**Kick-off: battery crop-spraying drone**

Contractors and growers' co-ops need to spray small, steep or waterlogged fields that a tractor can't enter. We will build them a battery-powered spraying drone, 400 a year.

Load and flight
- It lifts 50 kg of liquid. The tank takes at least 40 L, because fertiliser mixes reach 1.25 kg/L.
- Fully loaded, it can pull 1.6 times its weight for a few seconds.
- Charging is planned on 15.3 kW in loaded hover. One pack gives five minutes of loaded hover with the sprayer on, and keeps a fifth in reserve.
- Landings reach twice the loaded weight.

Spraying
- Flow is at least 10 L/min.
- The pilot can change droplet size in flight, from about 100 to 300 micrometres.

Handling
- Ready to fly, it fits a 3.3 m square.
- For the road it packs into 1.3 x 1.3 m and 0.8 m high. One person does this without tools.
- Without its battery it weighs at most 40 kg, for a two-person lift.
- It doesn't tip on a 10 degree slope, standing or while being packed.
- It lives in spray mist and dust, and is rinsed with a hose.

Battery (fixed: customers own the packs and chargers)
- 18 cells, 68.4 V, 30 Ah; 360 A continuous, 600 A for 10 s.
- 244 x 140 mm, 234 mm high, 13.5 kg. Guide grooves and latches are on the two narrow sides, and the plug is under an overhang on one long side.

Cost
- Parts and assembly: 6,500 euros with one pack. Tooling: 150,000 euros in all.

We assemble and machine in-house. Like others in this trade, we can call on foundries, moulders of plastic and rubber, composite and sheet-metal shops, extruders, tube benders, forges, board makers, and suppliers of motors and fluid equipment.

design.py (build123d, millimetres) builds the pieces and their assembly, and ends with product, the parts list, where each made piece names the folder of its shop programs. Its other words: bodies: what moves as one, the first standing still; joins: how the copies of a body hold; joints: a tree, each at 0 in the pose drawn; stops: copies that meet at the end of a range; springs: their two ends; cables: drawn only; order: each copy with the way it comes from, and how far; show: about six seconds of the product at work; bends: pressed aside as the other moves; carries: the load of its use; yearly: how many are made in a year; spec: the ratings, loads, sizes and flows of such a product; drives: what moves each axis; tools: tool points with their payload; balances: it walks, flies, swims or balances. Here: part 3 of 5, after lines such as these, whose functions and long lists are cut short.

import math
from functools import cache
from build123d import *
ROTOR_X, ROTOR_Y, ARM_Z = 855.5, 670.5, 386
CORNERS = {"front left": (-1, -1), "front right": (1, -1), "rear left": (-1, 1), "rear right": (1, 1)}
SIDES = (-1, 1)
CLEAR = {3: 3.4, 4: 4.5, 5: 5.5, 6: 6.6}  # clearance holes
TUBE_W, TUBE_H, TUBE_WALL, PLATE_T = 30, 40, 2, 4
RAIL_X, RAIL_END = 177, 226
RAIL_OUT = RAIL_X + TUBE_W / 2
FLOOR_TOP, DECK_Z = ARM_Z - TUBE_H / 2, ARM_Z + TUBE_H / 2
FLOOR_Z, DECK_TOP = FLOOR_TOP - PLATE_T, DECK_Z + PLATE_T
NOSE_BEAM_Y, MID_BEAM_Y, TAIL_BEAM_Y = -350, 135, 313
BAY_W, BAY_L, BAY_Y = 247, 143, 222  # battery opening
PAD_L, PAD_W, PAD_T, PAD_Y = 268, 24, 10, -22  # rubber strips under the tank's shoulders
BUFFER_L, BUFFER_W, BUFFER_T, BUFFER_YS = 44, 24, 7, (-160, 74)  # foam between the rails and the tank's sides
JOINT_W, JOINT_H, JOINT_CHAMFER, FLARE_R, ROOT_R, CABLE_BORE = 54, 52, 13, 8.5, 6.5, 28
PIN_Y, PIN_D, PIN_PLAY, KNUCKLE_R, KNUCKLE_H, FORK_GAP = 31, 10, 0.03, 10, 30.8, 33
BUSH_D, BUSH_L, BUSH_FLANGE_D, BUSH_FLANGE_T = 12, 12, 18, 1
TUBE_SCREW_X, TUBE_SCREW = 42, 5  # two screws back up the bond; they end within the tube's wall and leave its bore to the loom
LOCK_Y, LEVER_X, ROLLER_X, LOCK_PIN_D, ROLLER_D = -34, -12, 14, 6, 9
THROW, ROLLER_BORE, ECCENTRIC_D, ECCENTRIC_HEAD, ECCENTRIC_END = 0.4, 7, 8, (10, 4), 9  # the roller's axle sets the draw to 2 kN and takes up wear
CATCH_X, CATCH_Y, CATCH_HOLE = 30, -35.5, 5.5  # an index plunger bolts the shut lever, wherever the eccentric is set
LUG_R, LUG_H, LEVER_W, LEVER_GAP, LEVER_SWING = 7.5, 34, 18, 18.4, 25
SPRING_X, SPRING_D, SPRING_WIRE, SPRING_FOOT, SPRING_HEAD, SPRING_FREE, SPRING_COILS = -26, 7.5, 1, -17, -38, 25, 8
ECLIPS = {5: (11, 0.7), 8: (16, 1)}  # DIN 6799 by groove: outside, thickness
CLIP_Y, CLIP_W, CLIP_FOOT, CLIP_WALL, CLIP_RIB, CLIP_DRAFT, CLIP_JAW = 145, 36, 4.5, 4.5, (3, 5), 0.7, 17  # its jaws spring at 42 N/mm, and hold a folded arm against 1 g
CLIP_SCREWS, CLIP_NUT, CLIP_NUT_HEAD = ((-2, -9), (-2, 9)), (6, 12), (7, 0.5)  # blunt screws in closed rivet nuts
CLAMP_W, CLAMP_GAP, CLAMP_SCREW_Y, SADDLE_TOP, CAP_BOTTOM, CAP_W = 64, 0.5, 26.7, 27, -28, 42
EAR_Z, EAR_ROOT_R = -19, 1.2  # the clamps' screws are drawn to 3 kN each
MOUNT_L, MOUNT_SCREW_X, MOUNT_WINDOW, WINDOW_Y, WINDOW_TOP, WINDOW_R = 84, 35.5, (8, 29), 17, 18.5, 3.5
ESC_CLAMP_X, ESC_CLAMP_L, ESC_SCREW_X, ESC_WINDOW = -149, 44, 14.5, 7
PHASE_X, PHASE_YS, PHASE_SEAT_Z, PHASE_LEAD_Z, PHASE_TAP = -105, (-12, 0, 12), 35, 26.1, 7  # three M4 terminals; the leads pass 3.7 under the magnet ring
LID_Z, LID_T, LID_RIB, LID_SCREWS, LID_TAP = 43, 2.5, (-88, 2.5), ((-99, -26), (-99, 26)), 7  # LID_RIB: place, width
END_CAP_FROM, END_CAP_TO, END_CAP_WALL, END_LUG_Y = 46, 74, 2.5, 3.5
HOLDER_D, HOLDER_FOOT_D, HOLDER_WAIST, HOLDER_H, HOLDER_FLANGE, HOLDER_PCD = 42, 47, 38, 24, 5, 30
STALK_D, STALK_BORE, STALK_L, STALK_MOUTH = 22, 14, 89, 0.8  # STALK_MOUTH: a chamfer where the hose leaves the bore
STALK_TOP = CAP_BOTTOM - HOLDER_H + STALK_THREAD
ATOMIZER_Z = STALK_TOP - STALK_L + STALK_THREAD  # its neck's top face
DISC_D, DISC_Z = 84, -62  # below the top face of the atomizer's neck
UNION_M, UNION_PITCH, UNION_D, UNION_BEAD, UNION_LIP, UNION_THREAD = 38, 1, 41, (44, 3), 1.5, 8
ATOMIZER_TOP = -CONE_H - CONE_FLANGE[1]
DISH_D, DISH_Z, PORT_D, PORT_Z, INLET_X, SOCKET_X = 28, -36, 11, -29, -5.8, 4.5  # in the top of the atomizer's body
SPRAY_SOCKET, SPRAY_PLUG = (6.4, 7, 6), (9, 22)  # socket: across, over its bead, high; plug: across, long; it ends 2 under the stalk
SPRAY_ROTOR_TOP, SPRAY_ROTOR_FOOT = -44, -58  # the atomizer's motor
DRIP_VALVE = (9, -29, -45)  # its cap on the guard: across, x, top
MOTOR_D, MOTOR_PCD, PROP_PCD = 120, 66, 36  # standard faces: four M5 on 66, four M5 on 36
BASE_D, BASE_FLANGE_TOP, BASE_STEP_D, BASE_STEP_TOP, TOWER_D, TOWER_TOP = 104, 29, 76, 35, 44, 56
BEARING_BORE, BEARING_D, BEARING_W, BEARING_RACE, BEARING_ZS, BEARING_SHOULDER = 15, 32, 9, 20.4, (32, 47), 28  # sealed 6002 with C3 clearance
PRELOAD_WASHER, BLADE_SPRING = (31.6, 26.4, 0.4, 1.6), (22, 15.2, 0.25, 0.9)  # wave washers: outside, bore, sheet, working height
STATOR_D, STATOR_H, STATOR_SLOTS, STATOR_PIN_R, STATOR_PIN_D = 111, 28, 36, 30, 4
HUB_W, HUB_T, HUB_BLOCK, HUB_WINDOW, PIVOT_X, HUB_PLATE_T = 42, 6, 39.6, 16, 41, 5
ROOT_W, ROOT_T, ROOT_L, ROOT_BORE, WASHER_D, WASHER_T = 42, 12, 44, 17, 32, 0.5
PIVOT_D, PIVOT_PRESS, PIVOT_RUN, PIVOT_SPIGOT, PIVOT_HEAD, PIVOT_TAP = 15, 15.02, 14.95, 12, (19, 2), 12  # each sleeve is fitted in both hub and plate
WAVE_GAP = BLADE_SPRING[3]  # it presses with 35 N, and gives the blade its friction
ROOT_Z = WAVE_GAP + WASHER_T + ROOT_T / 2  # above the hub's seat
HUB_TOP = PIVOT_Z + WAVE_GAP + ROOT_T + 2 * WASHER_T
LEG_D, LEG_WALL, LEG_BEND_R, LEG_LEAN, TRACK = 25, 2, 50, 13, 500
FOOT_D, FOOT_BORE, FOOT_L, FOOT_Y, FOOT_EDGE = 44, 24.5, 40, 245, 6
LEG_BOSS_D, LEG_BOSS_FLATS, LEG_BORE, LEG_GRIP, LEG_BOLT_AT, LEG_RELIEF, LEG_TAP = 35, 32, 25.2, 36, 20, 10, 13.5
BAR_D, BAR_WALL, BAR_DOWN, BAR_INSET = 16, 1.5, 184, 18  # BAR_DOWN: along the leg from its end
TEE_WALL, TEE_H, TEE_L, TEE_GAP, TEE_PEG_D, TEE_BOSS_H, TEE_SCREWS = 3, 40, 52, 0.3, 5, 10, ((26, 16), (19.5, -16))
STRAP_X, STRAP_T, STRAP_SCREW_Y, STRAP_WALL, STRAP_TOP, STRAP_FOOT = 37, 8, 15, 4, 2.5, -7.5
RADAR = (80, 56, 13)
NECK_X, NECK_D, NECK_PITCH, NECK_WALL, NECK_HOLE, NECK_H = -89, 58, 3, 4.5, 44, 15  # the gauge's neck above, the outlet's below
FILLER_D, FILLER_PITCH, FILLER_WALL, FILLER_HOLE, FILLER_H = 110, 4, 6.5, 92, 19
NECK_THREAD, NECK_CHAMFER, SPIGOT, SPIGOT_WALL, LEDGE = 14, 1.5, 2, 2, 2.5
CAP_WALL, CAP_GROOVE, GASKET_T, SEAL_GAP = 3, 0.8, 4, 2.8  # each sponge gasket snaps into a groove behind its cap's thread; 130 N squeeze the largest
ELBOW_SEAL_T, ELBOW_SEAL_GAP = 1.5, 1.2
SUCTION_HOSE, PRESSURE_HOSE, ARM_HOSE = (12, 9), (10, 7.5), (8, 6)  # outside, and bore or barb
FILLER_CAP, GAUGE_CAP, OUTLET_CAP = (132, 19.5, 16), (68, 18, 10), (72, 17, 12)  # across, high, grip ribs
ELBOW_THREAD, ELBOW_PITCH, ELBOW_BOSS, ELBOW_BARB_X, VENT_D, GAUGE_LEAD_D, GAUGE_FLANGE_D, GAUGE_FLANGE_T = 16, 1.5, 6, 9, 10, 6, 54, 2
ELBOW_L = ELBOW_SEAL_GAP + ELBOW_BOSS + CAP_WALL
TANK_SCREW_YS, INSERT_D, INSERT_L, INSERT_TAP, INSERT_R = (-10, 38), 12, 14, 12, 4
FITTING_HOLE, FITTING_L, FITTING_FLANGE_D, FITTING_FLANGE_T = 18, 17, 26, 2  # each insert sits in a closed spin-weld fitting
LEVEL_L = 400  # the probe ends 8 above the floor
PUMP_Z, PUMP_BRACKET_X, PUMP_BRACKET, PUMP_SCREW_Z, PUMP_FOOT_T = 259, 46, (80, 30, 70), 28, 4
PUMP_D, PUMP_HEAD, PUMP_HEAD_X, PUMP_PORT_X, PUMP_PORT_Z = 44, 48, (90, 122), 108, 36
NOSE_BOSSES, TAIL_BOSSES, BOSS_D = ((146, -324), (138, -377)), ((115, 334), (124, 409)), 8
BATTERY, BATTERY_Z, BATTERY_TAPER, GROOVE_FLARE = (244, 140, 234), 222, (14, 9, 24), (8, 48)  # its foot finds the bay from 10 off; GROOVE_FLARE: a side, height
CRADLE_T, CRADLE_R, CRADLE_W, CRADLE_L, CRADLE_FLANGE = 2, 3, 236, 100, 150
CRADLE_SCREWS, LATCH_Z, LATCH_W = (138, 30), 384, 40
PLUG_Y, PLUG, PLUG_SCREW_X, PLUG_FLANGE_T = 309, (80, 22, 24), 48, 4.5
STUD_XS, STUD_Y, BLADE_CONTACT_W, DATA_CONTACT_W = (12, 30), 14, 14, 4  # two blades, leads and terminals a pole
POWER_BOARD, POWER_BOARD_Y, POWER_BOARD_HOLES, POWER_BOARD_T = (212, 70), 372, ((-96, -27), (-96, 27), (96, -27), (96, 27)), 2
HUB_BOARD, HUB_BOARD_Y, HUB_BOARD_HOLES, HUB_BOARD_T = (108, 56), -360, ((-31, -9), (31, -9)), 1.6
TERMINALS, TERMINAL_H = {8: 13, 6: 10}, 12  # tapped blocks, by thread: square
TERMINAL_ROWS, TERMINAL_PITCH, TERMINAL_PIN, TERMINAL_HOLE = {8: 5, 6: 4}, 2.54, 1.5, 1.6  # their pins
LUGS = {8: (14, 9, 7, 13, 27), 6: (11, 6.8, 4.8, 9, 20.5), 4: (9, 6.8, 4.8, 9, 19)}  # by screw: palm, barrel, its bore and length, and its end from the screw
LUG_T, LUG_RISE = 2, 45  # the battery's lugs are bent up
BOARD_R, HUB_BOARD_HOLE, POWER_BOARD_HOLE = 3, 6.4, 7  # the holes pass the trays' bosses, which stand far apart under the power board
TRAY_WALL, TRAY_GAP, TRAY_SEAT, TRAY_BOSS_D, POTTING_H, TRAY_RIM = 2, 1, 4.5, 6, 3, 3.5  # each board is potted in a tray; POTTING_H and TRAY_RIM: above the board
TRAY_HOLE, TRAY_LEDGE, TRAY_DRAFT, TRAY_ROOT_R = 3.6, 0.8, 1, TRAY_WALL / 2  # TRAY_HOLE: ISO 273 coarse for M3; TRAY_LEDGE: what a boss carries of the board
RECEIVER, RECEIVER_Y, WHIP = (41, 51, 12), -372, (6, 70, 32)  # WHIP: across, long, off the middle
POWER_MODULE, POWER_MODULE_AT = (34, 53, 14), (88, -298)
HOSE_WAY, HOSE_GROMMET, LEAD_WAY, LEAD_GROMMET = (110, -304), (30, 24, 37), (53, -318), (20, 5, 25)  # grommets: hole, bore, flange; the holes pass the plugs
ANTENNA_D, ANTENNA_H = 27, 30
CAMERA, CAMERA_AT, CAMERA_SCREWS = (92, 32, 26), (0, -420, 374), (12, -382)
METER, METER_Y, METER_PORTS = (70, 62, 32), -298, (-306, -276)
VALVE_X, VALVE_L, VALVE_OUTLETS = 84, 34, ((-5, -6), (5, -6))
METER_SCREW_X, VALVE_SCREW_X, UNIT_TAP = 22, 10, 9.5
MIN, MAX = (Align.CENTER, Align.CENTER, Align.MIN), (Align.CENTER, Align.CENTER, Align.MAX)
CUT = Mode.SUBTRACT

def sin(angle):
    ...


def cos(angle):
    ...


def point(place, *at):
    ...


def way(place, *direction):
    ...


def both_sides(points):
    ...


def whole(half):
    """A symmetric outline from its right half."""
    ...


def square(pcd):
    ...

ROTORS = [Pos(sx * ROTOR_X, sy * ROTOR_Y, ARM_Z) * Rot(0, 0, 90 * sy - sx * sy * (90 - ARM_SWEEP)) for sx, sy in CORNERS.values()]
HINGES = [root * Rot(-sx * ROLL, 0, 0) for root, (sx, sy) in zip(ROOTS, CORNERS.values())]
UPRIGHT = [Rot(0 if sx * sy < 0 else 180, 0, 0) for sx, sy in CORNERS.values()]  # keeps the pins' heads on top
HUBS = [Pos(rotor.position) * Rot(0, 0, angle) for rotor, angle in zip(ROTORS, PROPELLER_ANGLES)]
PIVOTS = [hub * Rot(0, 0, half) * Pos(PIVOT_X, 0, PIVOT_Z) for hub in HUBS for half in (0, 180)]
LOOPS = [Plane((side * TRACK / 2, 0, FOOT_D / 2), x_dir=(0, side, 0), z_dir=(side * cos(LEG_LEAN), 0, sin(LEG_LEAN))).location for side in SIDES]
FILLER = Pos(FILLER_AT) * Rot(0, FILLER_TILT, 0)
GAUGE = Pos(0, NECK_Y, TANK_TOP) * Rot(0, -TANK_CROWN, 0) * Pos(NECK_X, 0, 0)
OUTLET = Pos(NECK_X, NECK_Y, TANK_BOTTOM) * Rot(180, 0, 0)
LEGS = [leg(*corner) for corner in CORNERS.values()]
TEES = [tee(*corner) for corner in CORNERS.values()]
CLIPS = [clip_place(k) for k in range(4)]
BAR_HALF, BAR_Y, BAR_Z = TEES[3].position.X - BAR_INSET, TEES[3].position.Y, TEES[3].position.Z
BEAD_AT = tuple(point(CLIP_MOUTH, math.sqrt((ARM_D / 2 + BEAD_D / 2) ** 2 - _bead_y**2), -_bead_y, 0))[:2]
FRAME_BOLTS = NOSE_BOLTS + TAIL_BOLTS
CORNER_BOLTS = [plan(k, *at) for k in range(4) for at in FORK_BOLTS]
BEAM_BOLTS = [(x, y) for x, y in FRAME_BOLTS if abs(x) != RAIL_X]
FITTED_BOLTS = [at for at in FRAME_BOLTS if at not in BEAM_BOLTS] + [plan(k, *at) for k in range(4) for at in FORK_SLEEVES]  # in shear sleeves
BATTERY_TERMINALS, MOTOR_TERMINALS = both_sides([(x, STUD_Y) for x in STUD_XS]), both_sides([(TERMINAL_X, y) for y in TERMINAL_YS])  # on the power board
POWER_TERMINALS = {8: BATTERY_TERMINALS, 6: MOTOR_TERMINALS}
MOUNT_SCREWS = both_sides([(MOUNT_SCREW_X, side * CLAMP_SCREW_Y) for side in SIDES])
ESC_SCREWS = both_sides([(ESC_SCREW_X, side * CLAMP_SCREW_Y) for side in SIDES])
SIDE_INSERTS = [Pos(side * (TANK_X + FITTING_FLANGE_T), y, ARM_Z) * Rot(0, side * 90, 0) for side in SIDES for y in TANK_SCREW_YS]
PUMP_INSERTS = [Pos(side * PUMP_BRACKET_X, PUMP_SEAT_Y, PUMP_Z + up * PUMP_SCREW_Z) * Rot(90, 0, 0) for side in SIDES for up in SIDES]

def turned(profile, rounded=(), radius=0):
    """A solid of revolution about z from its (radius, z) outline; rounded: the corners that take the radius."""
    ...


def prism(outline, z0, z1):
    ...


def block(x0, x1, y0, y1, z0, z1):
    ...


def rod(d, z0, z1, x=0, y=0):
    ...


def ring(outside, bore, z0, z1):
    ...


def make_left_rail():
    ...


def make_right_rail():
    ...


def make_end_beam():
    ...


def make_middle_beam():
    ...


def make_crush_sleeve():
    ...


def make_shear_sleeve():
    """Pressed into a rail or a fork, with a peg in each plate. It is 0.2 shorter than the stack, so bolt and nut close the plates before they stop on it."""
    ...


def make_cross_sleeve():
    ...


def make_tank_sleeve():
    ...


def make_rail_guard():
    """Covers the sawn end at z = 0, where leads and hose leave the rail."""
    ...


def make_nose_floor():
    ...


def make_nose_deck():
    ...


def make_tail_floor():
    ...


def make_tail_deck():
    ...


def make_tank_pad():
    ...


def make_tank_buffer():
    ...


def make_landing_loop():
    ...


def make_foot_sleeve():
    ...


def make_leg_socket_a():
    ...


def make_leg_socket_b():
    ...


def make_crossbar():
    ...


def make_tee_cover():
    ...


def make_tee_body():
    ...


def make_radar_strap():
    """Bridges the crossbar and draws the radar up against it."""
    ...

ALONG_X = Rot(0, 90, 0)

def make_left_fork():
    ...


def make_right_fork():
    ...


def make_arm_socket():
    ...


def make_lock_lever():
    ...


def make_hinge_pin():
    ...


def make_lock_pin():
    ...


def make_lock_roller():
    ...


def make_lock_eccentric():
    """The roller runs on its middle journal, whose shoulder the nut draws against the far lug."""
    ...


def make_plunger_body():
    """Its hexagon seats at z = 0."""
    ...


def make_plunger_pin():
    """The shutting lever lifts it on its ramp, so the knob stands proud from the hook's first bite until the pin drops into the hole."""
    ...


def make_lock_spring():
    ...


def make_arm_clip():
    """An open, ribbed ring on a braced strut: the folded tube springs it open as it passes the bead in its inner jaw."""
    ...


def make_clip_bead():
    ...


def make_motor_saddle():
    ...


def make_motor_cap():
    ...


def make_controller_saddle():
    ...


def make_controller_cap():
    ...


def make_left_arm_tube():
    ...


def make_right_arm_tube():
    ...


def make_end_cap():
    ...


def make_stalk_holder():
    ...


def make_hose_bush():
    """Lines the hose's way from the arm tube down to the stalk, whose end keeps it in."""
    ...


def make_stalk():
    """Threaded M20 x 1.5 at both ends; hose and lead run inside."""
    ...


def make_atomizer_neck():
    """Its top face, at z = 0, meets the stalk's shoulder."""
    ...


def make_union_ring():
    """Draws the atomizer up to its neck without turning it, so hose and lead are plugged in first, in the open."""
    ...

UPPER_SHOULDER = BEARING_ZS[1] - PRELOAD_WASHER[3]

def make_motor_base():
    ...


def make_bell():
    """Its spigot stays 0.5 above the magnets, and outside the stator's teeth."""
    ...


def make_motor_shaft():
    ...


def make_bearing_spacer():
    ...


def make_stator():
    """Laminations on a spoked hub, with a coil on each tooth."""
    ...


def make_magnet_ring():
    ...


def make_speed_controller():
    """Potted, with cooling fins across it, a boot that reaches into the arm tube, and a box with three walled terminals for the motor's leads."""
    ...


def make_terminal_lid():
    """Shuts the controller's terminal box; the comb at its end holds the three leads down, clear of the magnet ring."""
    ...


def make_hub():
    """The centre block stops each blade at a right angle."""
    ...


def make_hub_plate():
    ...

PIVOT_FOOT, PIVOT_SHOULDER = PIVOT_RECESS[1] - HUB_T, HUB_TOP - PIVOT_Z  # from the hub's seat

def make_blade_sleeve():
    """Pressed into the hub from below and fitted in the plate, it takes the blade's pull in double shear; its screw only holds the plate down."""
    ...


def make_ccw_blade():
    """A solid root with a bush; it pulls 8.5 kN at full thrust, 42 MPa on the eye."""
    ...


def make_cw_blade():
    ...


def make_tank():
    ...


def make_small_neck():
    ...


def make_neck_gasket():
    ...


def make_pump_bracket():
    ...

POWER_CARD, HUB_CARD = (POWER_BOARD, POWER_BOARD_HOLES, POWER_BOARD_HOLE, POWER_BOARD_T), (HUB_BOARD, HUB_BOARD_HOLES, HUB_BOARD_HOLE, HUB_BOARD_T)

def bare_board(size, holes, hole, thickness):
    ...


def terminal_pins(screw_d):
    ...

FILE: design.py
def tray_block(size, wall, top):
    """The room round a board, grown by a wall; it is drafted, and rounded at its foot."""
    margin = TRAY_GAP + wall
    with BuildPart() as body:
        with BuildSketch(Plane.XY.offset(TRAY_WALL - wall)):
            RectangleRounded(size[0] + 2 * margin, size[1] + 2 * margin, BOARD_R + margin)
        extrude(amount=top - TRAY_WALL + wall, taper=-TRAY_DRAFT)
        fillet(body.faces().sort_by(Axis.Z)[0].edges(), TRAY_ROOT_R + wall)
    return body.part


def tray_outside(size, holes, thickness):
    """Solid but for the screws' holes."""
    rim = TRAY_SEAT + thickness + TRAY_RIM
    with BuildPart() as body:
        add(tray_block(size, TRAY_WALL, rim))
        with Locations(*holes):
            Cone(TRAY_HOLE / 2 + 0.1, TRAY_HOLE / 2, rim, align=MIN, mode=CUT)
    return body.part


def tray_room(size, holes, hole, thickness):
    """Hollow bosses carry the board and pass through it, so that the screws stay outside the resin."""
    rim, boss, ledge = TRAY_SEAT + thickness + TRAY_RIM, TRAY_BOSS_D / 2, hole / 2 + TRAY_LEDGE
    with BuildPart() as room:
        add(tray_block(size, 0, rim))
        with Locations(*holes):
            add(turned([(0, TRAY_WALL), (ledge, TRAY_WALL), (ledge - 0.05, TRAY_SEAT), (boss + 0.1, TRAY_SEAT), (boss, rim), (0, rim)]), mode=CUT)
        fillet(room.edges().filter_by(GeomType.CIRCLE).filter_by(lambda edge: abs(edge.radius - ledge) < 0.01).group_by(Axis.Z)[0], TRAY_ROOT_R)
    return room.part


def tray(size, holes, hole, thickness):
    with BuildPart() as body:
        add(tray_outside(size, holes, thickness))
        add(tray_room(size, holes, hole, thickness), mode=CUT)
    return body.part


def potting(size, holes, hole, thickness):
    """Soft resin under, round and over the board; terminals, fuse holders and sealed plugs stand out of it."""
    with BuildPart() as resin:
        add(tray_room(size, holes, hole, thickness))
        split(bisect_by=Plane.XY.offset(TRAY_SEAT + thickness + POTTING_H), keep=Keep.BOTTOM)
        add(Pos(0, 0, TRAY_SEAT) * bare_board(size, holes, hole, thickness), mode=CUT)
        with Locations(*holes):
            Hole(hole / 2 + 0.1)
    return resin.part


def make_power_tray():
    return tray(*POWER_CARD)


def make_hub_tray():
    return tray(*HUB_CARD)


def make_power_potting():
    with BuildPart() as resin:
        add(potting(*POWER_CARD))
        for screw_d, places in POWER_TERMINALS.items():
            with Locations((0, 0, TRAY_SEAT + POWER_BOARD_T)), Locations(*places):
                Box(TERMINALS[screw_d], TERMINALS[screw_d], TERMINAL_H, align=MIN, mode=CUT)
    return resin.part


def make_hub_potting():
    return potting(*HUB_CARD)


# ================================================================ bought units
def make_module(size):
    """A cased electronic unit standing on z = 0."""
    with BuildPart() as case:
        with BuildSketch():
            RectangleRounded(size[0], size[1], 3)
        extrude(amount=size[2])
        chamfer(case.edges().group_by(Axis.Z)[-1], 0.8)
    return case.part


def make_terminal(screw_d):
    """A tapped block that stands on the board at z = 0, on pins that are soldered through it."""
    with BuildPart() as terminal:
        Box(TERMINALS[screw_d], TERMINALS[screw_d], TERMINAL_H, align=MIN)
        chamfer(terminal.edges().group_by(Axis.Z)[-1], 0.3)
        with Locations((0, 0, TERMINAL_H)):
            Hole(screw_d / 2, TERMINAL_H - 1)
        with terminal_pins(screw_d):
            Cylinder(TERMINAL_PIN / 2, POWER_BOARD_T, align=MAX)
    return terminal.part


def lug_barrel(screw_d, rise=0):
    """Where a lug's palm ends and its barrel leaves along z."""
    return Pos(LUGS[screw_d][0] / 2 + 1.5, 0, LUG_T) * Rot(0, -rise, 0) * Pos(0, 0, LUGS[screw_d][1] / 2 - LUG_T) * Rot(0, 90, 0)


def lug_end(place, screw_d, rise=0, beyond=0):
    return point(place * lug_barrel(screw_d, rise), 0, 0, LUGS[screw_d][4] - LUGS[screw_d][0] / 2 - 1.5 + beyond)


def make_lug(screw_d, rise=0):
    """Crimped tubular lug: its palm lies on z = 0, and its barrel points along x, bent up by rise."""
    width, across, bore, length, reach = LUGS[screw_d]
    palm, barrel = width / 2 + 1.5, Plane(lug_barrel(screw_d, rise))
    with BuildPart() as lug:
        with BuildSketch():
            Circle(width / 2)
            Rectangle(palm, width, align=(Align.MIN, Align.CENTER))
            Circle(screw_d / 2 + 0.2, mode=CUT)
        extrude(amount=LUG_T)
        if rise:
            revolve(lug.faces().sort_by(Axis.X)[-1], Axis((palm, 0, LUG_T), (0, -1, 0)), rise)
        with BuildSketch(barrel), Locations(((across - LUG_T) / 2, 0)):
            Rectangle(LUG_T, width)
        with BuildSketch(barrel.offset(reach - palm - length)):
            Circle(across / 2)
        loft()
        with BuildSketch(barrel.offset(reach - palm - length)):
            Circle(across / 2)
            Circle(bore / 2, mode=CUT)
        extrude(amount=length)
    return lug.part


def make_receiver():
    """Radio link with two whip aerials, standing on z = 0."""
    across, length, x = WHIP
    with BuildPart() as radio:
        add(make_module(RECEIVER))
        with Locations((0, 8 - RECEIVER[1] / 2, RECEIVER[2] / 2)):
            add(ALONG_X * rod(across - 1, -x, x))
            for side in SIDES:
                add(Rot(-90, 0, 0) * rod(across, -across / 2 - 1, length, side * x))
    return radio.part


def spray_socket():
    """It stands on z = 0; the plug snaps over its bead."""
    r, bead, high = SPRAY_SOCKET[0] / 2, SPRAY_SOCKET[1] / 2, SPRAY_SOCKET[2]
    return turned([(0, 0), (r, 0), (r, high - 3), (bead, high - 2.7), (bead, high - 2), (r, high - 0.5), (r, high), (0, high)])


def make_atomizer_plug():
    """Moulded on the lead, with a tapered sleeve; z = 0 is the dish's floor."""
    r, length = SPRAY_PLUG[0] / 2, SPRAY_PLUG[1]
    with BuildPart() as plug:
        add(turned([(0, 1), (r, 1), (r, length - 7), (2.5, length + 1), (0, length + 1)]))
        add(spray_socket(), mode=CUT)
    return plug.part


def make_atomizer():
    """A push-in port takes the hose and a sealed socket the lead, in a dish that drains; the liquid runs down beside the motor and out over the disc."""
    guard, way_z, way_x, (cap, cap_x, cap_top) = DISC_D / 2 + 2, DISH_Z - 3.5, -16, DRIP_VALVE
    with BuildPart() as case:
        add(turned([(DISH_D / 2, ATOMIZER_TOP), (UNION_M / 2, ATOMIZER_TOP), (UNION_M / 2, -45), (23, -52), (DISC_D / 2, -55), (guard, -58), (guard, DISC_Z + 1),
                    (2.5, DISC_Z + 1), (2.5, SPRAY_ROTOR_FOOT), (13, SPRAY_ROTOR_FOOT), (13, SPRAY_ROTOR_TOP + 1), (0, SPRAY_ROTOR_TOP + 1), (0, DISH_Z), (DISH_D / 2, DISH_Z)]))
        add(rod(PORT_D, DISH_Z, PORT_Z, INLET_X))
        add(Pos(SOCKET_X, 0, DISH_Z) * spray_socket())
        add(Pos(cap_x, 0, 0) * turned([(0, -56), (cap / 2, -56), (cap / 2, cap_top - 1.5), (cap / 2 - 1.5, cap_top), (0, cap_top)]))
        add(rod(ARM_HOSE[0], PORT_Z, way_z, INLET_X), mode=CUT)
        add(Pos(0, 0, way_z) * ALONG_X * rod(4, INLET_X, way_x), mode=CUT)
        add(rod(4.2, way_z + 2.5, DISC_Z, way_x), mode=CUT)
        add(Pos(0, 0, DISH_Z + 0.8) * ALONG_X * rod(2, DISH_D / 2 - 2, UNION_M), mode=CUT)
        with Locations((0, 0, DISC_Z + 1)), PolarLocations(guard, 24):
            Box(2, 4, 8, align=MIN, mode=CUT)
    return case.part


def make_atomizer_disc():
    """Grooved disc with a toothed rim, on the motor's rotor."""
    with BuildPart() as disc:
        add(turned([(0, SPRAY_ROTOR_TOP), (12.5, SPRAY_ROTOR_TOP), (12.5, SPRAY_ROTOR_FOOT + 0.1), (2.47, SPRAY_ROTOR_FOOT + 0.1), (2.47, DISC_Z - 1), (8, DISC_Z - 1),
                    (10, DISC_Z - 5), (32, DISC_Z - 5), (DISC_D / 2 - 3, DISC_Z), (DISC_D / 2, DISC_Z), (DISC_D / 2, DISC_Z - 2), (33, DISC_Z - 8), (0, DISC_Z - 8)]))
        with Locations((0, 0, DISC_Z)), PolarLocations(DISC_D / 2, 30):
            Box(6, 2.5, 10, mode=CUT)
    return disc.part


def barb(d, length):
    """A hose tail along z with a bead at its end."""
    r = d / 2
    return turned([(0, 0), (r, 0), (r, length - 4), (r + 0.5, length - 4), (r - 0.3, length), (0, length)])


def make_pump():
    """The finned motor along x, on a ribbed foot toward +y."""
    r, end, half = PUMP_D / 2, PUMP_HEAD_X[0], PUMP_BRACKET[2] / 2
    with BuildPart() as pump:
        add(ALONG_X * turned([(0, 2), (r - 3, 2), (r, 5), (r, end), (0, end)]))
        add(block(PUMP_BRACKET_X - 38, PUMP_BRACKET_X + 38, r, r + PUMP_FOOT_T, -half, half))
        add(block(PUMP_BRACKET_X - 30, PUMP_BRACKET_X + 30, 0, r, -12, 12))
        for x in (-27, -11, 11, 27):
            add(Pos(PUMP_BRACKET_X + x, 0, 0) * ALONG_X * prism([(-half + 2, r), (-15, 8), (15, 8), (half - 2, r)], -1.5, 1.5))
        with Locations(Pos(PUMP_BRACKET_X, 0, 0) * Rot(0, 90, 0)), PolarLocations(r, 5, start_angle=210, angular_range=150):
            Box(2, 3, 70, mode=CUT)
        add(ALONG_X * turned([(0, 12), (4, 12), (4, 20), (14.5, 20), (14.5, 80), (4, 80), (4, end), (0, end)]), mode=CUT)
        with Locations(*[Pos(PUMP_BRACKET_X, r, up * PUMP_SCREW_Z) * Rot(90, 0, 0) for up in SIDES]):
            Cylinder(CLEAR[5] / 2, 3 * PUMP_FOOT_T, mode=CUT)
    return pump.part


def make_pump_head():
    """Four screws hold it on the motor either way up; its inlet points down."""
    start, end = PUMP_HEAD_X
    with BuildPart() as head:
        with BuildSketch(Plane.YZ.offset(start)):
            RectangleRounded(PUMP_HEAD, PUMP_HEAD, 7)
        extrude(amount=end - start)
        with BuildSketch(Plane.YZ.offset(end)), GridLocations(PUMP_HEAD - 12, PUMP_HEAD - 12, 2, 2):
            Circle(3.5)
        extrude(amount=2.5)
        add(ALONG_X * turned([(0, end), (17, end), (16, 142), (14, 144), (0, 144)]))
        with Locations((PUMP_PORT_X, 0, 0)):
            add(Rot(180, 0, 0) * barb(SUCTION_HOSE[1], PUMP_PORT_Z))
            add(barb(PRESSURE_HOSE[1], PUMP_PORT_Z))
        add(ALONG_X * turned([(0, start), (4, start), (4, 98), (19.2, 98), (19.2, 117), (0, 117)]), mode=CUT)
        add(rod(6, -PUMP_PORT_Z, PUMP_PORT_Z, PUMP_PORT_X), mode=CUT)
    return head.part


def make_impeller():
    """On the motor's rotor; the cam that bends its rubber vanes is left out"""
    with BuildPart() as rotor:
        add(turned([(0, 12.1), (3.97, 12.1), (3.97, 20.1), (14, 20.1), (14, 79.9), (3.97, 79.9), (3.97, 98.2), (9, 98.2), (9, 116.8), (0, 116.8)]))
        with Locations((0, 0, 98.2)), PolarLocations(13.5, 6):
            Box(11, 2, 18.6, align=MIN)
    return rotor.part


CONTACTS = [(0, DATA_CONTACT_W), *((side * x, BLADE_CONTACT_W) for side in SIDES for x in STUD_XS)]


def make_battery():
    """Smart pack with a handle, a tapered foot, flared side grooves, two latches, and a plug under its overhanging head."""
    (width, length, height), (in_x, in_y, foot), (flare, flare_h) = BATTERY, BATTERY_TAPER, GROOVE_FLARE
    head_z, groove, slot = DECK_TOP + PLUG[2] - BATTERY_Z, CRADLE_W / 2 - 0.3, CRADLE_L / 2 + 0.5
    with BuildPart() as pack:
        with BuildSketch():
            RectangleRounded(width - 2 * in_x, length - 2 * in_y, 10)
        with BuildSketch(Plane.XY.offset(foot)):
            RectangleRounded(width, length, 10)
        loft(ruled=True)
        extrude(pack.faces().sort_by(Axis.Z)[-1], amount=height - foot)
        chamfer(pack.edges().group_by(Axis.Z)[-1], 5)
        with Locations((0, 0, 95)), GridLocations(26, length, 8, 2):
            Box(10, 5, 150, mode=CUT)
        for side in SIDES:
            with BuildSketch(Plane.YZ.offset(side * groove)):
                Polygon(*whole([(slot + flare, 0), (slot, flare_h), (slot, height)]), align=None)
            extrude(amount=width, dir=(side, 0, 0), mode=CUT)
            latch = LATCH_Z - BATTERY_Z
            add(Rot(90, 0, 0) * prism([(side * groove, latch - 8), (side * (groove + 1), latch - 2), (side * (groove + 1), latch - 0.1), (side * groove, latch - 0.1)], -LATCH_W / 2 + 1, LATCH_W / 2 - 1))
        add(block(-45, 45, length / 2 - 12, PLUG_Y - BAY_Y + PLUG[1] / 2, head_z, height))
        for x, across in CONTACTS:
            add(block(x - across / 2, x + across / 2, PLUG_Y - BAY_Y - 2, PLUG_Y - BAY_Y + 2, head_z - 15, head_z))
        with BuildSketch(Plane.XZ):
            with Locations((0, height)):
                RectangleRounded(150, 68, 14)
                RectangleRounded(124, 44, 6, mode=CUT)
        extrude(amount=11, both=True)
    return pack.part


def make_battery_socket():
    with BuildPart() as socket:
        add(make_module(PLUG))
        with BuildSketch():
            RectangleRounded(2 * PLUG_SCREW_X + 12, PLUG[1], 3)
            with Locations(*both_sides([(PLUG_SCREW_X, 0)])):
                Circle(CLEAR[3] / 2, mode=CUT)
        extrude(amount=PLUG_FLANGE_T)
        for x, across in CONTACTS:
            add(block(x - across / 2 - 0.3, x + across / 2 + 0.3, -2, 2, PLUG[2] - 16, PLUG[2]), mode=CUT)
    return socket.part


def make_camera():
    """Lens between two lamps, facing -y, with a foot that lies on the nose floor."""
    width, depth, height = CAMERA
    foot_z, foot_y = FLOOR_TOP - CAMERA_AT[2], CAMERA_SCREWS[1] - CAMERA_AT[1]
    with BuildPart() as camera:
        with BuildSketch(Plane.XZ):
            SlotOverall(width, height)
        extrude(amount=depth / 2, both=True)
        fillet(camera.faces().sort_by(Axis.Y)[0].edges(), 5)
        with Locations(*[Pos(x, -depth / 2, 0) * Rot(90, 0, 0) for x in (-29, 0, 29)]):
            Cylinder(6.5, 3, mode=CUT)
        add(block(-20, 20, depth / 2, foot_y + 7, foot_z, foot_z + 12))
        for side in SIDES:
            add(rod(4, foot_z, foot_z + 9, side * CAMERA_SCREWS[0], foot_y), mode=CUT)
    return camera.part


def make_radar():
    """Hangs under the crossbar, whose axis is the x axis."""
    top = -BAR_D / 2
    with BuildPart() as radar:
        add(Pos(0, 0, top - 6) * Rot(180, 0, 0) * make_module(RADAR))
        for side in SIDES:
            add(block(side * STRAP_X - 3, side * STRAP_X + 3, -STRAP_SCREW_Y - 4.5, STRAP_SCREW_Y + 4.5, top - 6, top))
        for x, y in RADAR_SCREWS:
            add(rod(3, top, top - 8, x, y), mode=CUT)
    return radar.part


RADAR_SCREWS = both_sides([(STRAP_X, side * STRAP_SCREW_Y) for side in SIDES])


def make_flow_meter():
    """Two channels; each has its inlet and its outlet on its own side."""
    with BuildPart() as meter:
        add(make_module(METER))
        for y in METER_PORTS:
            add(Pos(0, y - METER_Y, TUBE_H / 2) * ALONG_X * rod(PRESSURE_HOSE[1], -METER[0] / 2 - 10, METER[0] / 2 + 10))
        for side in SIDES:
            add(rod(4, 0, UNIT_TAP, side * METER_SCREW_X), mode=CUT)
            add(rod(6, 0, METER_PORTS[1] - METER_PORTS[0]).rotate(Axis.X, -90).translate((side * 12, METER_PORTS[0] - METER_Y, TUBE_H / 2)), mode=CUT)
            for y in METER_PORTS:
                add(Pos(0, y - METER_Y, TUBE_H / 2) * ALONG_X * rod(6, side * 8, side * METER[0]), mode=CUT)
    return meter.part


def make_valve():
    """Normally shut; the inlet points to -x, and two outlets to +x."""
    with BuildPart() as valve:
        add(make_module((VALVE_L, 22, 36)))
        add(Pos(0, 0, TUBE_H / 2) * ALONG_X * rod(PRESSURE_HOSE[1], -VALVE_L / 2 - 10, 0))
        for y, z in VALVE_OUTLETS:
            add(Pos(0, y, TUBE_H / 2 + z) * ALONG_X * rod(ARM_HOSE[1], 0, VALVE_L / 2 + 10))
            add(Pos(0, y, TUBE_H / 2 + z) * ALONG_X * rod(4.5, 2, VALVE_L), mode=CUT)
        add(Pos(0, 0, TUBE_H / 2) * ALONG_X * rod(6, -VALVE_L, -2), mode=CUT)
        for side in SIDES:
            add(rod(4, 0, UNIT_TAP, side * VALVE_SCREW_X), mode=CUT)
    return valve.part


def make_antenna():
    with BuildPart() as antenna:
        Cylinder(ANTENNA_D / 2, ANTENNA_H, align=MAX)
        chamfer(antenna.edges().sort_by(Axis.Z)[-1], 1.5)
    return antenna.part


def make_level_gauge():
    """A probe that hangs by its flange from the small neck, down to the outlet."""
    return turned([(0, GAUGE_FLANGE_T), (GAUGE_FLANGE_D / 2, GAUGE_FLANGE_T), (GAUGE_FLANGE_D / 2, 0), (12, 0), (12, -25), (5, -28), (5, -LEVEL_L), (0, -LEVEL_L)])


def make_filler_strainer():
    """A basket that hangs on the neck's ledge; its mesh is drawn as slots"""
    r = FILLER_HOLE / 2
    with BuildPart() as basket:
        add(turned([(0, -60), (r - 14, -60), (r - 3, 0), (r + 1, 0), (r + 1, 1), (r - 3.8, 1), (r - 14.7, -59.2), (0, -59.2)]))
        with Locations((0, 0, -32)), PolarLocations(r - 8, 12):
            Box(20, 8, 44, mode=CUT)
    return basket.part


def make_outlet_strainer():
    """Its collar stands on the neck's ledge, behind the gasket that keeps it there; the mesh is drawn as slots"""
    r = NECK_D / 2 - NECK_WALL - 0.2
    with BuildPart() as cone:
        add(turned([(r - 0.8, NECK_H - 0.5), (r, NECK_H - 0.5), (r, LEDGE), (18, LEDGE), (17, -8), (0, -8), (0, -7.2), (16.2, -7.2), (17.2, LEDGE + 0.8), (r - 0.8, LEDGE + 0.8)]))
        with Locations((0, 0, -5)), PolarLocations(14, 8):
            Box(12, 5, 10, mode=CUT)
    return cone.part


def make_outlet_elbow():
    """Its thread points up from z = 0, and two barbs point to -y; the swivel, and the coupling that shuts when it is parted, are left out"""
    with BuildPart() as elbow:
        add(turned([(0, -14), (9, -14), (10, -12), (10, 0), (ELBOW_THREAD / 2, 0), (ELBOW_THREAD / 2, ELBOW_L), (0, ELBOW_L)]))
        add(block(-ELBOW_BARB_X - 6, ELBOW_BARB_X + 6, -10, 5, -13, -1))
        with Locations(*[Pos(side * ELBOW_BARB_X, 0, -7) * Rot(90, 0, 0) for side in SIDES]):
            add(barb(SUCTION_HOSE[1], 24))
            add(rod(6.5, -3.5, 24), mode=CUT)
        add(Pos(0, 0, -7) * ALONG_X * rod(6, -ELBOW_BARB_X, ELBOW_BARB_X), mode=CUT)
        add(rod(11, -11, ELBOW_L), mode=CUT)
    return elbow.part


def make_vent():
    """Snap-in breather: air passes under its hood and down its stem as the tank empties."""
    r = VENT_D / 2
    with BuildPart() as vent:
        add(turned([(0, 3), (7, 3), (9, 2), (9, 0), (r, 0), (r, -CAP_WALL), (r + 0.6, -CAP_WALL), (r - 0.5, -CAP_WALL - 2.5), (3, -CAP_WALL - 2.5), (3, 1.5), (0, 1.5)]))
        Box(18, 5, 1.5, align=MIN, mode=CUT)
    return vent.part


def make_tank_insert():
    """Moulded into its fitting, with its face at z = 0; its knurl and grooves are left out"""
    with BuildPart() as insert:
        Cylinder(INSERT_D / 2, INSERT_L, align=MAX)
        fillet(insert.edges().group_by(Axis.Z)[0], INSERT_R)
        Hole(2.5, INSERT_TAP)
    return insert.part


def make_tank_fitting():
    """Closed at its end, and spin-welded by its flange into a drilled hole, so the tank stays tight."""
    r, flange = FITTING_HOLE / 2 - 0.1, FITTING_FLANGE_D / 2
    with BuildPart() as fitting:
        add(turned([(0, 0), (flange, 0), (flange, -FITTING_FLANGE_T), (r, -FITTING_FLANGE_T), (r, 1.5 - FITTING_L), (r - 1.5, -FITTING_L), (0, -FITTING_L)]))
        add(make_tank_insert(), mode=CUT)
        add(rod(INSERT_D / 2, 0, -INSERT_TAP), mode=CUT)
    return fitting.part


def make_clip_nut():
    """Closed-end rivet nut: the head seats at z = 0; the bulge behind the wall is left out"""
    (d, length), (head, high) = CLIP_NUT, CLIP_NUT_HEAD
    return turned([(2, high), (head / 2, high), (head / 2, 0), (d / 2, 0), (d / 2, 1 - length), (d / 2 - 1, -length), (0, -length), (0, 1.5 - length), (2, 1.5 - length)])


# ================================================================ standard parts
def screw(d, length, head, key):
    with BuildPart() as body:
        add(turned([(0, -length), (0.4 * d, -length), (d / 2, 0.1 * d - length), (d / 2, 0), *head, (0, head[-1][1])]))
        with BuildSketch(Plane.XY.offset(head[-1][1])):
            RegularPolygon(key / 2, 6, major_radius=False)
        extrude(amount=-0.55 * head[-1][1], mode=CUT)
    return body.part


def make_cap_screw(d, length):
    r, key = {3: (2.75, 2.5), 4: (3.5, 3), 5: (4.25, 4), 6: (5, 5)}[d]
    return screw(d, length, [(r, 0), (r, 0.9 * d), (r - 0.1 * d, d)], key)


def make_button_screw(d, length):
    r, key = {3: (2.85, 2), 4: (3.8, 2.5), 5: (4.75, 3), 6: (5.25, 4), 8: (7, 5)}[d]
    return screw(d, length, [(r, 0), (r, 0.1 * d), (0.8 * r, 0.36 * d), (0.5 * r, 0.55 * d)], key)


def make_flanged_screw(length):
    """M6 to ISO 7380-2."""
    return screw(6, length, [(6.8, 0), (6.8, 0.9), (6.5, 1.2), (5, 1.2), (4.2, 2.4), (2.7, 3.3)], 4)


def make_tapping_screw(d, length):
    r = 0.95 * d
    return turned([(0, -length), (0.1 * d, -length), (d / 2, 0.8 * d - length), (d / 2, 0), (r, 0), (r, 0.48 * d), (0.68 * r, 0.83 * d), (0, 0.83 * d)])


def make_lock_nut(d):
    flats, hexagon, height = {5: (8, 4.7, 6.2), 6: (10, 5.2, 7)}[d]
    with BuildPart() as nut:
        with BuildSketch():
            RegularPolygon(flats / 2, 6, major_radius=False)
        extrude(amount=hexagon)
        Cylinder(0.45 * flats, height, align=MIN)
        Hole(d / 2)
    return nut.part


FLANGE_NUT_H = 9.1


def make_flange_nut():
    """M6 to DIN 6926: a full-height nut under its nylon ring."""
    with BuildPart() as nut:
        with BuildSketch():
            RegularPolygon(5, 6, major_radius=False)
        extrude(amount=6.5)
        add(turned([(0, 0), (7.1, 0), (7.1, 1.1), (4.7, 2.2), (4.7, FLANGE_NUT_H), (0, FLANGE_NUT_H)]))
        Hole(3)
    return nut.part


def make_eclip(groove):
    outside, thickness = ECLIPS[groove]
    with BuildPart() as clip:
        add(ring(outside, groove, 0, thickness))
        add(block(0, outside, -0.41 * groove, 0.41 * groove, 0, thickness), mode=CUT)
    return clip.part


def make_bush():
    return turned([(PIN_D / 2, BUSH_FLANGE_T), (BUSH_FLANGE_D / 2, BUSH_FLANGE_T), (BUSH_FLANGE_D / 2, 0), (BUSH_D / 2, 0), (BUSH_D / 2, BUSH_FLANGE_T - BUSH_L), (PIN_D / 2, BUSH_FLANGE_T - BUSH_L)])


def make_grommet(hole, bore, flange):
    """Pushed in from above, nose first, through a plate that stands on z = 0."""
    r, lip = hole / 2, 1
    return turned([(bore / 2, -2), (r, -2), (r + lip, -0.5), (r + lip, 0), (r, 0), (r, PLATE_T), (flange / 2, PLATE_T), (flange / 2, PLATE_T + 1.3), (flange / 2 - 0.7, PLATE_T + 2),
                   (bore / 2, PLATE_T + 2)])


def make_slit_grommet(hole, bore, flange):
    """It opens at its slit to go round a lead whose plug is already through the hole."""
    with BuildPart() as grommet:
        add(make_grommet(hole, bore, flange))
        add(block(0, flange, -0.15, 0.15, -PLATE_T, 2 * PLATE_T), mode=CUT)
    return grommet.part


def make_wave_washer(outside, bore, sheet, height):
    """Three waves, at their working height on z = 0."""
    wave = (height - sheet) / 2
    rims = [Edge.make_spline([(d / 2 * cos(a), d / 2 * sin(a), wave + wave * cos(3 * a)) for a in range(0, 360, 10)], periodic=True) for d in (bore, outside)]
    with BuildPart() as washer:
        extrude(Face.make_surface_from_curves(*rims), amount=sheet, dir=(0, 0, 1))
    return washer.part


# ================================================================ assembly
FLIP = Rot(180, 0, 0)
LEFT, RIGHT, CCW, CW = (0, 2), (1, 3), (1, 2), (0, 3)  # corners by side, and by the way their rotors turn
BOARD_Z, HUB_BOARD_Z = FLOOR_TOP + TRAY_SEAT, DECK_TOP + TRAY_SEAT
POWER_TRAY_PLACE, HUB_TRAY_PLACE = Pos(0, POWER_BOARD_Y, FLOOR_TOP), Pos(0, HUB_BOARD_Y, DECK_TOP)
RADAR_PLACE = Pos(0, -BAR_Y, BAR_Z)
FILLER_CAP_PLACE = FILLER * Pos(0, 0, FILLER_H + SEAL_GAP + CAP_WALL - FILLER_CAP[1])
GAUGE_RIM, OUTLET_RIM = GAUGE * Pos(0, 0, NECK_H), OUTLET * Pos(0, 0, NECK_H)
GAUGE_CAP_TOP, OUTLET_CAP_TOP = SEAL_GAP + GAUGE_FLANGE_T + CAP_WALL, SEAL_GAP + CAP_WALL  # beyond the rim
SQUEEZED = Pos(0, 0, SEAL_GAP - GASKET_T)  # the rim sinks into the gasket
ELBOW_PLACE = OUTLET_RIM * Pos(0, 0, OUTLET_CAP_TOP + ELBOW_BOSS + ELBOW_SEAL_GAP) * FLIP
PIN_PLACES = [hinge * Pos(0, PIN_Y, 0) * upright for hinge, upright in zip(HINGES, UPRIGHT)]
LOCK_PIN_PLACES = [hinge * Pos(LEVER_X, LOCK_Y, 0) * upright for hinge, upright in zip(HINGES, UPRIGHT)]
ECCENTRIC_PLACES = [hinge * Pos(ROLLER_X, LOCK_Y - THROW, 0) for hinge in HINGES]
CATCH_PLACES = [hinge * Pos(CATCH_X, CATCH_Y, 0) * Rot(0 if k in LEFT else 180, 0, 0) * Pos(0, 0, LUG_H / 2) for k, hinge in enumerate(HINGES)]  # knobs below in front, above behind
CLIP_NUT_PLACES = [place * Pos(0, *at) * ALONG_X for place in CLIPS for at in CLIP_SCREWS]
TUBE_SCREW_PLACES = [hinge * Rot(turn, 0, 0) * Pos(TUBE_SCREW_X, 0, JOINT_H / 2) for hinge in HINGES for turn in (0, 180)]
TERMINAL_TOP = BOARD_Z + POWER_BOARD_T + TERMINAL_H
BATTERY_LUGS = [Pos(x, POWER_BOARD_Y + y, TERMINAL_TOP) * Rot(0, 0, -90) for x, y in BATTERY_TERMINALS]
MOTOR_LUGS = [Pos(x, POWER_BOARD_Y + y, TERMINAL_TOP) * Rot(0, 0, 180 * (x < 0)) for x, y in MOTOR_TERMINALS]
PHASE_LUGS = [rotor * Pos(PHASE_X, y, PHASE_SEAT_Z + LUG_T) * FLIP for rotor in ROTORS for y in PHASE_YS]  # barrels down

LEG_BOLT_PLACES = [place * Pos(0, 0, LEG_BOLT_AT) * Rot(0, 90 * (1 if way(place, 1, 0, 0).Y * place.position.Y < 0 else -1), 0) for place in LEGS]
COVER_SCREWS = both_sides(NOSE_BOSSES) + both_sides(TAIL_BOSSES)

if __name__ == "__main__":
    end_beam, sleeve, pad, loop, foot = make_end_beam(), make_crush_sleeve(), make_tank_pad(), make_landing_loop(), make_foot_sleeve()
    socket_a, socket_b, crossbar, tee_cover, tee_body, strap = make_leg_socket_a(), make_leg_socket_b(), make_crossbar(), make_tee_cover(), make_tee_body(), make_radar_strap()
    left_fork, right_fork, arm_socket, lever, roller, spring = make_left_fork(), make_right_fork(), make_arm_socket(), make_lock_lever(), make_lock_roller(), make_lock_spring()
    hinge_pin, lock_pin, bush, hinge_clip, lock_clip, arm_clip = make_hinge_pin(), make_lock_pin(), make_bush(), make_eclip(8), make_eclip(5), make_arm_clip()
    left_tube, right_tube, end_cap, holder, stalk = make_left_arm_tube(), make_right_arm_tube(), make_end_cap(), make_stalk_holder(), make_stalk()
    motor_saddle, motor_cap, esc_saddle, esc_cap, esc = make_motor_saddle(), make_motor_cap(), make_controller_saddle(), make_controller_cap(), make_speed_controller()
    base, bell, shaft, spacer, stator, magnets = make_motor_base(), make_bell(), make_motor_shaft(), make_bearing_spacer(), make_stator(), make_magnet_ring()
    inner_ring, outer_ring = ring(BEARING_RACE, BEARING_BORE, 0, BEARING_W), ring(BEARING_D, BEARING_RACE + 0.4, 0, BEARING_W)
    hub, hub_plate, blade_sleeve, ccw_blade, cw_blade = make_hub(), make_hub_plate(), make_blade_sleeve(), make_ccw_blade(), make_cw_blade()
    blade_washer, end_washer, dowel = ring(WASHER_D, PIVOT_D + 0.2, 0, WASHER_T), ring(18, 6.4, -1.6, 0), turned([(0, 0), (2, 0), (2, 10), (0, 10)])
    atomizer, disc, pump, impeller, bracket, insert = make_atomizer(), make_atomizer_disc(), make_pump(), make_impeller(), make_pump_bracket(), make_tank_insert()
    valve, antenna, module, nut_5, nut_6 = make_valve(), make_antenna(), make_module(POWER_MODULE), make_lock_nut(5), make_lock_nut(6)
    frame_bolt, frame_nut, shear_sleeve, leg_bolt, tube_screw = make_flanged_screw(60), make_flange_nut(), make_shear_sleeve(), make_button_screw(5, 40), make_button_screw(TUBE_SCREW, 5)
    motor_screw, mount_screw, esc_screw, holder_screw = make_cap_screw(5, 16), make_cap_screw(5, 35), make_cap_screw(5, 55), make_cap_screw(4, 30)
    battery_terminal, battery_lug, battery_lug_screw = make_terminal(8), make_lug(8, LUG_RISE), make_button_screw(8, 12)
    motor_terminal, motor_lug, motor_lug_screw = make_terminal(6), make_lug(6), make_button_screw(6, 10)
    phase_lug, phase_screw, terminal_lid, atomizer_plug, fitting = make_lug(4), make_button_screw(4, 8), make_terminal_lid(), make_atomizer_plug(), make_tank_fitting()
    hub_screw, end_screw = make_button_screw(5, 35), make_button_screw(6, 12)
    tank_screw, cradle_screw, socket_screw = make_button_screw(5, 45), make_button_screw(4, 6), make_button_screw(3, 8)
    board_screw, strap_screw, unit_screw = make_button_screw(3, 14), make_cap_screw(3, 16), make_button_screw(4, 12)
    bead, wave_washer, preload_washer, blade_bush = make_clip_bead(), make_wave_washer(*BLADE_SPRING), make_wave_washer(*PRELOAD_WASHER), ring(ROOT_BORE, PIVOT_D, -ROOT_T / 2, ROOT_T / 2)
    eccentric, plunger_body, plunger_pin, clip_nut, guard = make_lock_eccentric(), make_plunger_body(), make_plunger_pin(), make_clip_nut(), make_rail_guard()
    atomizer_neck, union_ring, pump_head, tank_sleeve, buffer = make_atomizer_neck(), make_union_ring(), make_pump_head(), make_tank_sleeve(), make_tank_buffer()
    small_neck, neck_gasket, cross_sleeve = make_small_neck(), make_neck_gasket(), make_cross_sleeve()
    hose_grommet, lead_grommet, hose_bush = make_grommet(*HOSE_GROMMET), make_slit_grommet(*LEAD_GROMMET), make_hose_bush()
    tee_screw, clip_screw, cover_screw = make_tapping_screw(3.5, 13), make_button_screw(4, 14), make_tapping_screw(4.2, 16)
    assembly = Compound(children=[
        Pos(0, 0, FLOOR_Z) * make_nose_floor(),  # Nose floor-1
        Pos(0, 0, FLOOR_Z) * make_tail_floor(),  # Tail floor-1
        Pos(0, 0, DECK_Z) * make_nose_deck(),  # Nose deck-1
        Pos(0, 0, DECK_Z) * make_tail_deck(),  # Tail deck-1
        *[Pos(x, y, FLOOR_Z) * hose_grommet for x, y in both_sides([HOSE_WAY])],  # Hose grommet
        *[Pos(x, y, FLOOR_Z) * lead_grommet for x, y in both_sides([LEAD_WAY])],  # Lead grommet
        Pos(-RAIL_X, 0, ARM_Z) * make_left_rail(),  # Left rail-1
        Pos(RAIL_X, 0, ARM_Z) * make_right_rail(),  # Right rail-1
        *[Pos(0, y, ARM_Z) * Rot(0, 0, 90) * end_beam for y in (NOSE_BEAM_Y, TAIL_BEAM_Y)],  # End beam
        Pos(0, MID_BEAM_Y, ARM_Z) * Rot(0, 0, 90) * make_middle_beam(),  # Middle beam-1
        *[Pos(x, y, FLOOR_TOP) * sleeve for x, y in BEAM_BOLTS],  # Crush sleeve
        *[Pos(x, y, FLOOR_TOP) * shear_sleeve for x, y in FITTED_BOLTS],  # Shear sleeve
        *[Pos(sx * RAIL_X, sy * RAIL_END, ARM_Z) * Rot(-sy * 90, 0, 0) * guard for sx, sy in CORNERS.values()],  # Rail guard
        *[Pos(x, y, DECK_TOP) * frame_bolt for x, y in FRAME_BOLTS],  # Frame bolt
        *[Pos(x, y, FLOOR_Z) * FLIP * frame_nut for x, y in FRAME_BOLTS],  # Frame nut
        *[Pos(x, y, DECK_TOP) * frame_bolt for x, y in CORNER_BOLTS],  # Corner bolt
        *[Pos(side * RAIL_X, PAD_Y, DECK_Z) * pad for side in SIDES],  # Tank pad
        *[Pos(side * (RAIL_OUT - TUBE_W), y, ARM_Z) * Rot(0, -side * 90, 0) * buffer for side in SIDES for y in BUFFER_YS],  # Tank buffer
        *[place * loop for place in LOOPS],  # Landing loop
        *[Pos(sx * TRACK / 2, sy * FOOT_Y, FOOT_D / 2) * Rot(90, 0, 0) * foot for sx, sy in CORNERS.values()],  # Foot sleeve
        *[LEGS[k] * socket_a for k in CW],  # Leg socket A
        *[LEGS[k] * socket_b for k in CCW],  # Leg socket B
        *[place * Pos(0, 0, LEG_BOSS_FLATS / 2) * leg_bolt for place in LEG_BOLT_PLACES],  # Leg bolt
        *[place * Pos(0, 0, -LEG_BOSS_FLATS / 2) * FLIP * nut_5 for place in LEG_BOLT_PLACES],  # Leg nut
        *[Pos(0, side * BAR_Y, BAR_Z) * ALONG_X * crossbar for side in SIDES],  # Crossbar
        *[place * tee_cover for place in TEES],  # Tee cover
        *[place * tee_body for place in TEES],  # Tee body
        *[place * Pos(x, y, TEE_GAP + TEE_WALL) * tee_screw for place in TEES for x, y in TEE_SCREWS],  # Tee screw
        RADAR_PLACE * make_radar(),  # Height radar-1
        *[RADAR_PLACE * Pos(side * STRAP_X, 0, 0) * Plane.YZ.location * strap for side in SIDES],  # Radar strap
        *[RADAR_PLACE * Pos(x, y, STRAP_TOP) * strap_screw for x, y in RADAR_SCREWS],  # Strap screw
        *[HINGES[k] * left_fork for k in LEFT],  # Left fork
        *[HINGES[k] * right_fork for k in RIGHT],  # Right fork
        *[place * Pos(0, 0, JOINT_H / 2) * hinge_pin for place in PIN_PLACES],  # Hinge pin
        *[place * Pos(0, 0, -JOINT_H / 2 - 0.12 - ECLIPS[8][1]) * Rot(0, 0, 180) * hinge_clip for place in PIN_PLACES],  # Hinge clip
        *[place * Pos(0, 0, LUG_H / 2) * lock_pin for place in LOCK_PIN_PLACES],  # Lock pin
        *[place * Pos(0, 0, -LUG_H / 2 - 0.12 - ECLIPS[5][1]) * Rot(0, 0, way(place, 0, 1, 0).dot(way(hinge, 0, 1, 0)) * 90) * lock_clip for hinge, place in zip(HINGES, LOCK_PIN_PLACES)],  # Lock clip
        *[hinge * lever for hinge in HINGES],  # Lock lever
        *[hinge * Pos(ROLLER_X, LOCK_Y, 0) * roller for hinge in HINGES],  # Lock roller
        *[place * eccentric for place in ECCENTRIC_PLACES],  # Lock eccentric
        *[place * Pos(0, 0, -LUG_H / 2) * FLIP * nut_6 for place in ECCENTRIC_PLACES],  # Eccentric nut
        *[place * plunger_body for place in CATCH_PLACES],  # Plunger body
        *[place * plunger_pin for place in CATCH_PLACES],  # Plunger pin
        *[hinge * Pos(SPRING_X, SPRING_FOOT, 0) * Rot(90, 0, 0) * spring for hinge in HINGES],  # Lock spring
        *[place * arm_clip for place in CLIPS],  # Arm clip
        *[place * Pos(BEAD_AT) * bead for place in CLIPS],  # Clip bead
        *[place * clip_nut for place in CLIP_NUT_PLACES],  # Clip nut
        *[place * Pos(0, 0, CLIP_FOOT) * clip_screw for place in CLIP_NUT_PLACES],  # Clip screw
        *[hinge * arm_socket for hinge in HINGES],  # Arm socket
        *[place * Rot(turn, 0, 0) * Pos(0, 0, KNUCKLE_H / 2) * bush for place in PIN_PLACES for turn in (0, 180)],  # Hinge bush
        *[place * tube_screw for place in TUBE_SCREW_PLACES],  # Tube screw
        *[ROTORS[k] * left_tube for k in LEFT],  # Left arm tube
        *[ROTORS[k] * right_tube for k in RIGHT],  # Right arm tube
        *[rotor * Pos(END_CAP_FROM, 0, 0) * ALONG_X * end_cap for rotor in ROTORS],  # End cap
        *[rotor * motor_saddle for rotor in ROTORS],  # Motor saddle
        *[rotor * motor_cap for rotor in ROTORS],  # Motor cap
        *[rotor * Pos(0, 0, CAP_BOTTOM) * hose_bush for rotor in ROTORS],  # Hose bush
        *[rotor * Pos(x, y, EAR_Z) * FLIP * mount_screw for rotor in ROTORS for x, y in MOUNT_SCREWS],  # Mount screw
        *[rotor * Pos(x, y, WINDOW_TOP) * FLIP * motor_screw for rotor in ROTORS for x, y in square(MOTOR_PCD)],  # Motor screw
        *[rotor * Pos(ESC_CLAMP_X, 0, 0) * esc_saddle for rotor in ROTORS],  # Controller saddle
        *[rotor * Pos(ESC_CLAMP_X, 0, 0) * esc_cap for rotor in ROTORS],  # Controller cap
        *[rotor * Pos(ESC_CLAMP_X + x, y, EAR_Z) * FLIP * esc_screw for rotor in ROTORS for x, y in ESC_SCREWS],  # Controller screw
        *[rotor * esc for rotor in ROTORS],  # Speed controller
        *[place * phase_lug for place in PHASE_LUGS],  # Phase lug
        *[place * FLIP * phase_screw for place in PHASE_LUGS],  # Phase screw
        *[rotor * terminal_lid for rotor in ROTORS],  # Terminal lid
        *[rotor * Pos(x, y, LID_Z + LID_T) * socket_screw for rotor in ROTORS for x, y in LID_SCREWS],  # Lid screw
        *[rotor * Pos(0, 0, CAP_BOTTOM - HOLDER_H) * holder for rotor in ROTORS],  # Stalk holder
        *[rotor * Pos(x, y, CAP_BOTTOM - HOLDER_H) * FLIP * holder_screw for rotor in ROTORS for x, y in square(HOLDER_PCD)],  # Holder screw
        *[rotor * Pos(0, 0, STALK_TOP - STALK_L) * stalk for rotor in ROTORS],  # Stalk
        *[rotor * Pos(0, 0, ATOMIZER_Z) * atomizer_neck for rotor in ROTORS],  # Atomizer neck
        *[rotor * Pos(0, 0, ATOMIZER_Z) * union_ring for rotor in ROTORS],  # Union ring
        *[rotor * Pos(0, 0, ATOMIZER_Z) * atomizer for rotor in ROTORS],  # Atomizer
        *[rotor * Pos(0, 0, ATOMIZER_Z) * disc for rotor in ROTORS],  # Atomizer disc
        *[rotor * Pos(SOCKET_X, 0, ATOMIZER_Z + DISH_Z) * atomizer_plug for rotor in ROTORS],  # Atomizer plug
        *[rotor * base for rotor in ROTORS],  # Motor base
        *[rotor * stator for rotor in ROTORS],  # Stator
        *[rotor * Pos(STATOR_PIN_R, 0, BASE_STEP_TOP - 5) * dowel for rotor in ROTORS],  # Stator pin
        *[rotor * Pos(0, 0, z) * outer_ring for rotor in ROTORS for z in BEARING_ZS],  # Bearing outer ring
        *[rotor * Pos(0, 0, UPPER_SHOULDER) * preload_washer for rotor in ROTORS],  # Preload washer
        *[place * Pos(0, 0, z) * inner_ring for place in HUBS for z in BEARING_ZS],  # Bearing inner ring
        *[place * spacer for place in HUBS],  # Bearing spacer
        *[place * shaft for place in HUBS],  # Motor shaft
        *[place * Pos(0, 0, BEARING_ZS[0]) * end_washer for place in HUBS],  # Shaft washer
        *[place * Pos(0, 0, BEARING_ZS[0] - 1.6) * FLIP * end_screw for place in HUBS],  # Shaft screw
        *[place * bell for place in HUBS],  # Bell
        *[place * magnets for place in HUBS],  # Magnet ring
        *[place * hub for place in HUBS],  # Hub
        *[place * Pos(0, 0, HUB_TOP) * hub_plate for place in HUBS],  # Hub plate
        *[place * Pos(x, y, HUB_TOP + HUB_PLATE_T) * hub_screw for place in HUBS for x, y in square(PROP_PCD)],  # Hub screw
        *[place * blade_sleeve for place in PIVOTS],  # Blade sleeve
        *[place * wave_washer for place in PIVOTS],  # Wave washer
        *[place * Pos(0, 0, z) * blade_washer for place in PIVOTS for z in (WAVE_GAP, ROOT_Z + ROOT_T / 2)],  # Blade washer
        *[place * Pos(0, 0, PIVOT_SHOULDER + HUB_PLATE_T + 1.6) * end_washer for place in PIVOTS],  # Pivot washer
        *[place * Pos(0, 0, PIVOT_SHOULDER + HUB_PLATE_T + 1.6) * end_screw for place in PIVOTS],  # Blade screw
        *[place * Pos(0, 0, ROOT_Z) * blade_bush for place in PIVOTS],  # Blade bush
        *[PIVOTS[2 * k + n] * Pos(0, 0, ROOT_Z) * ccw_blade for k in CCW for n in (0, 1)],  # CCW blade
        *[PIVOTS[2 * k + n] * Pos(0, 0, ROOT_Z) * cw_blade for k in CW for n in (0, 1)],  # CW blade
        make_tank(),  # Tank-1
        *[place * fitting for place in SIDE_INSERTS + PUMP_INSERTS],  # Tank fitting
        *[place * insert for place in SIDE_INSERTS + PUMP_INSERTS],  # Tank insert
        *[place * Pos(0, 0, TUBE_WALL) * cross_sleeve for place in PUMP_INSERTS],  # Cross sleeve
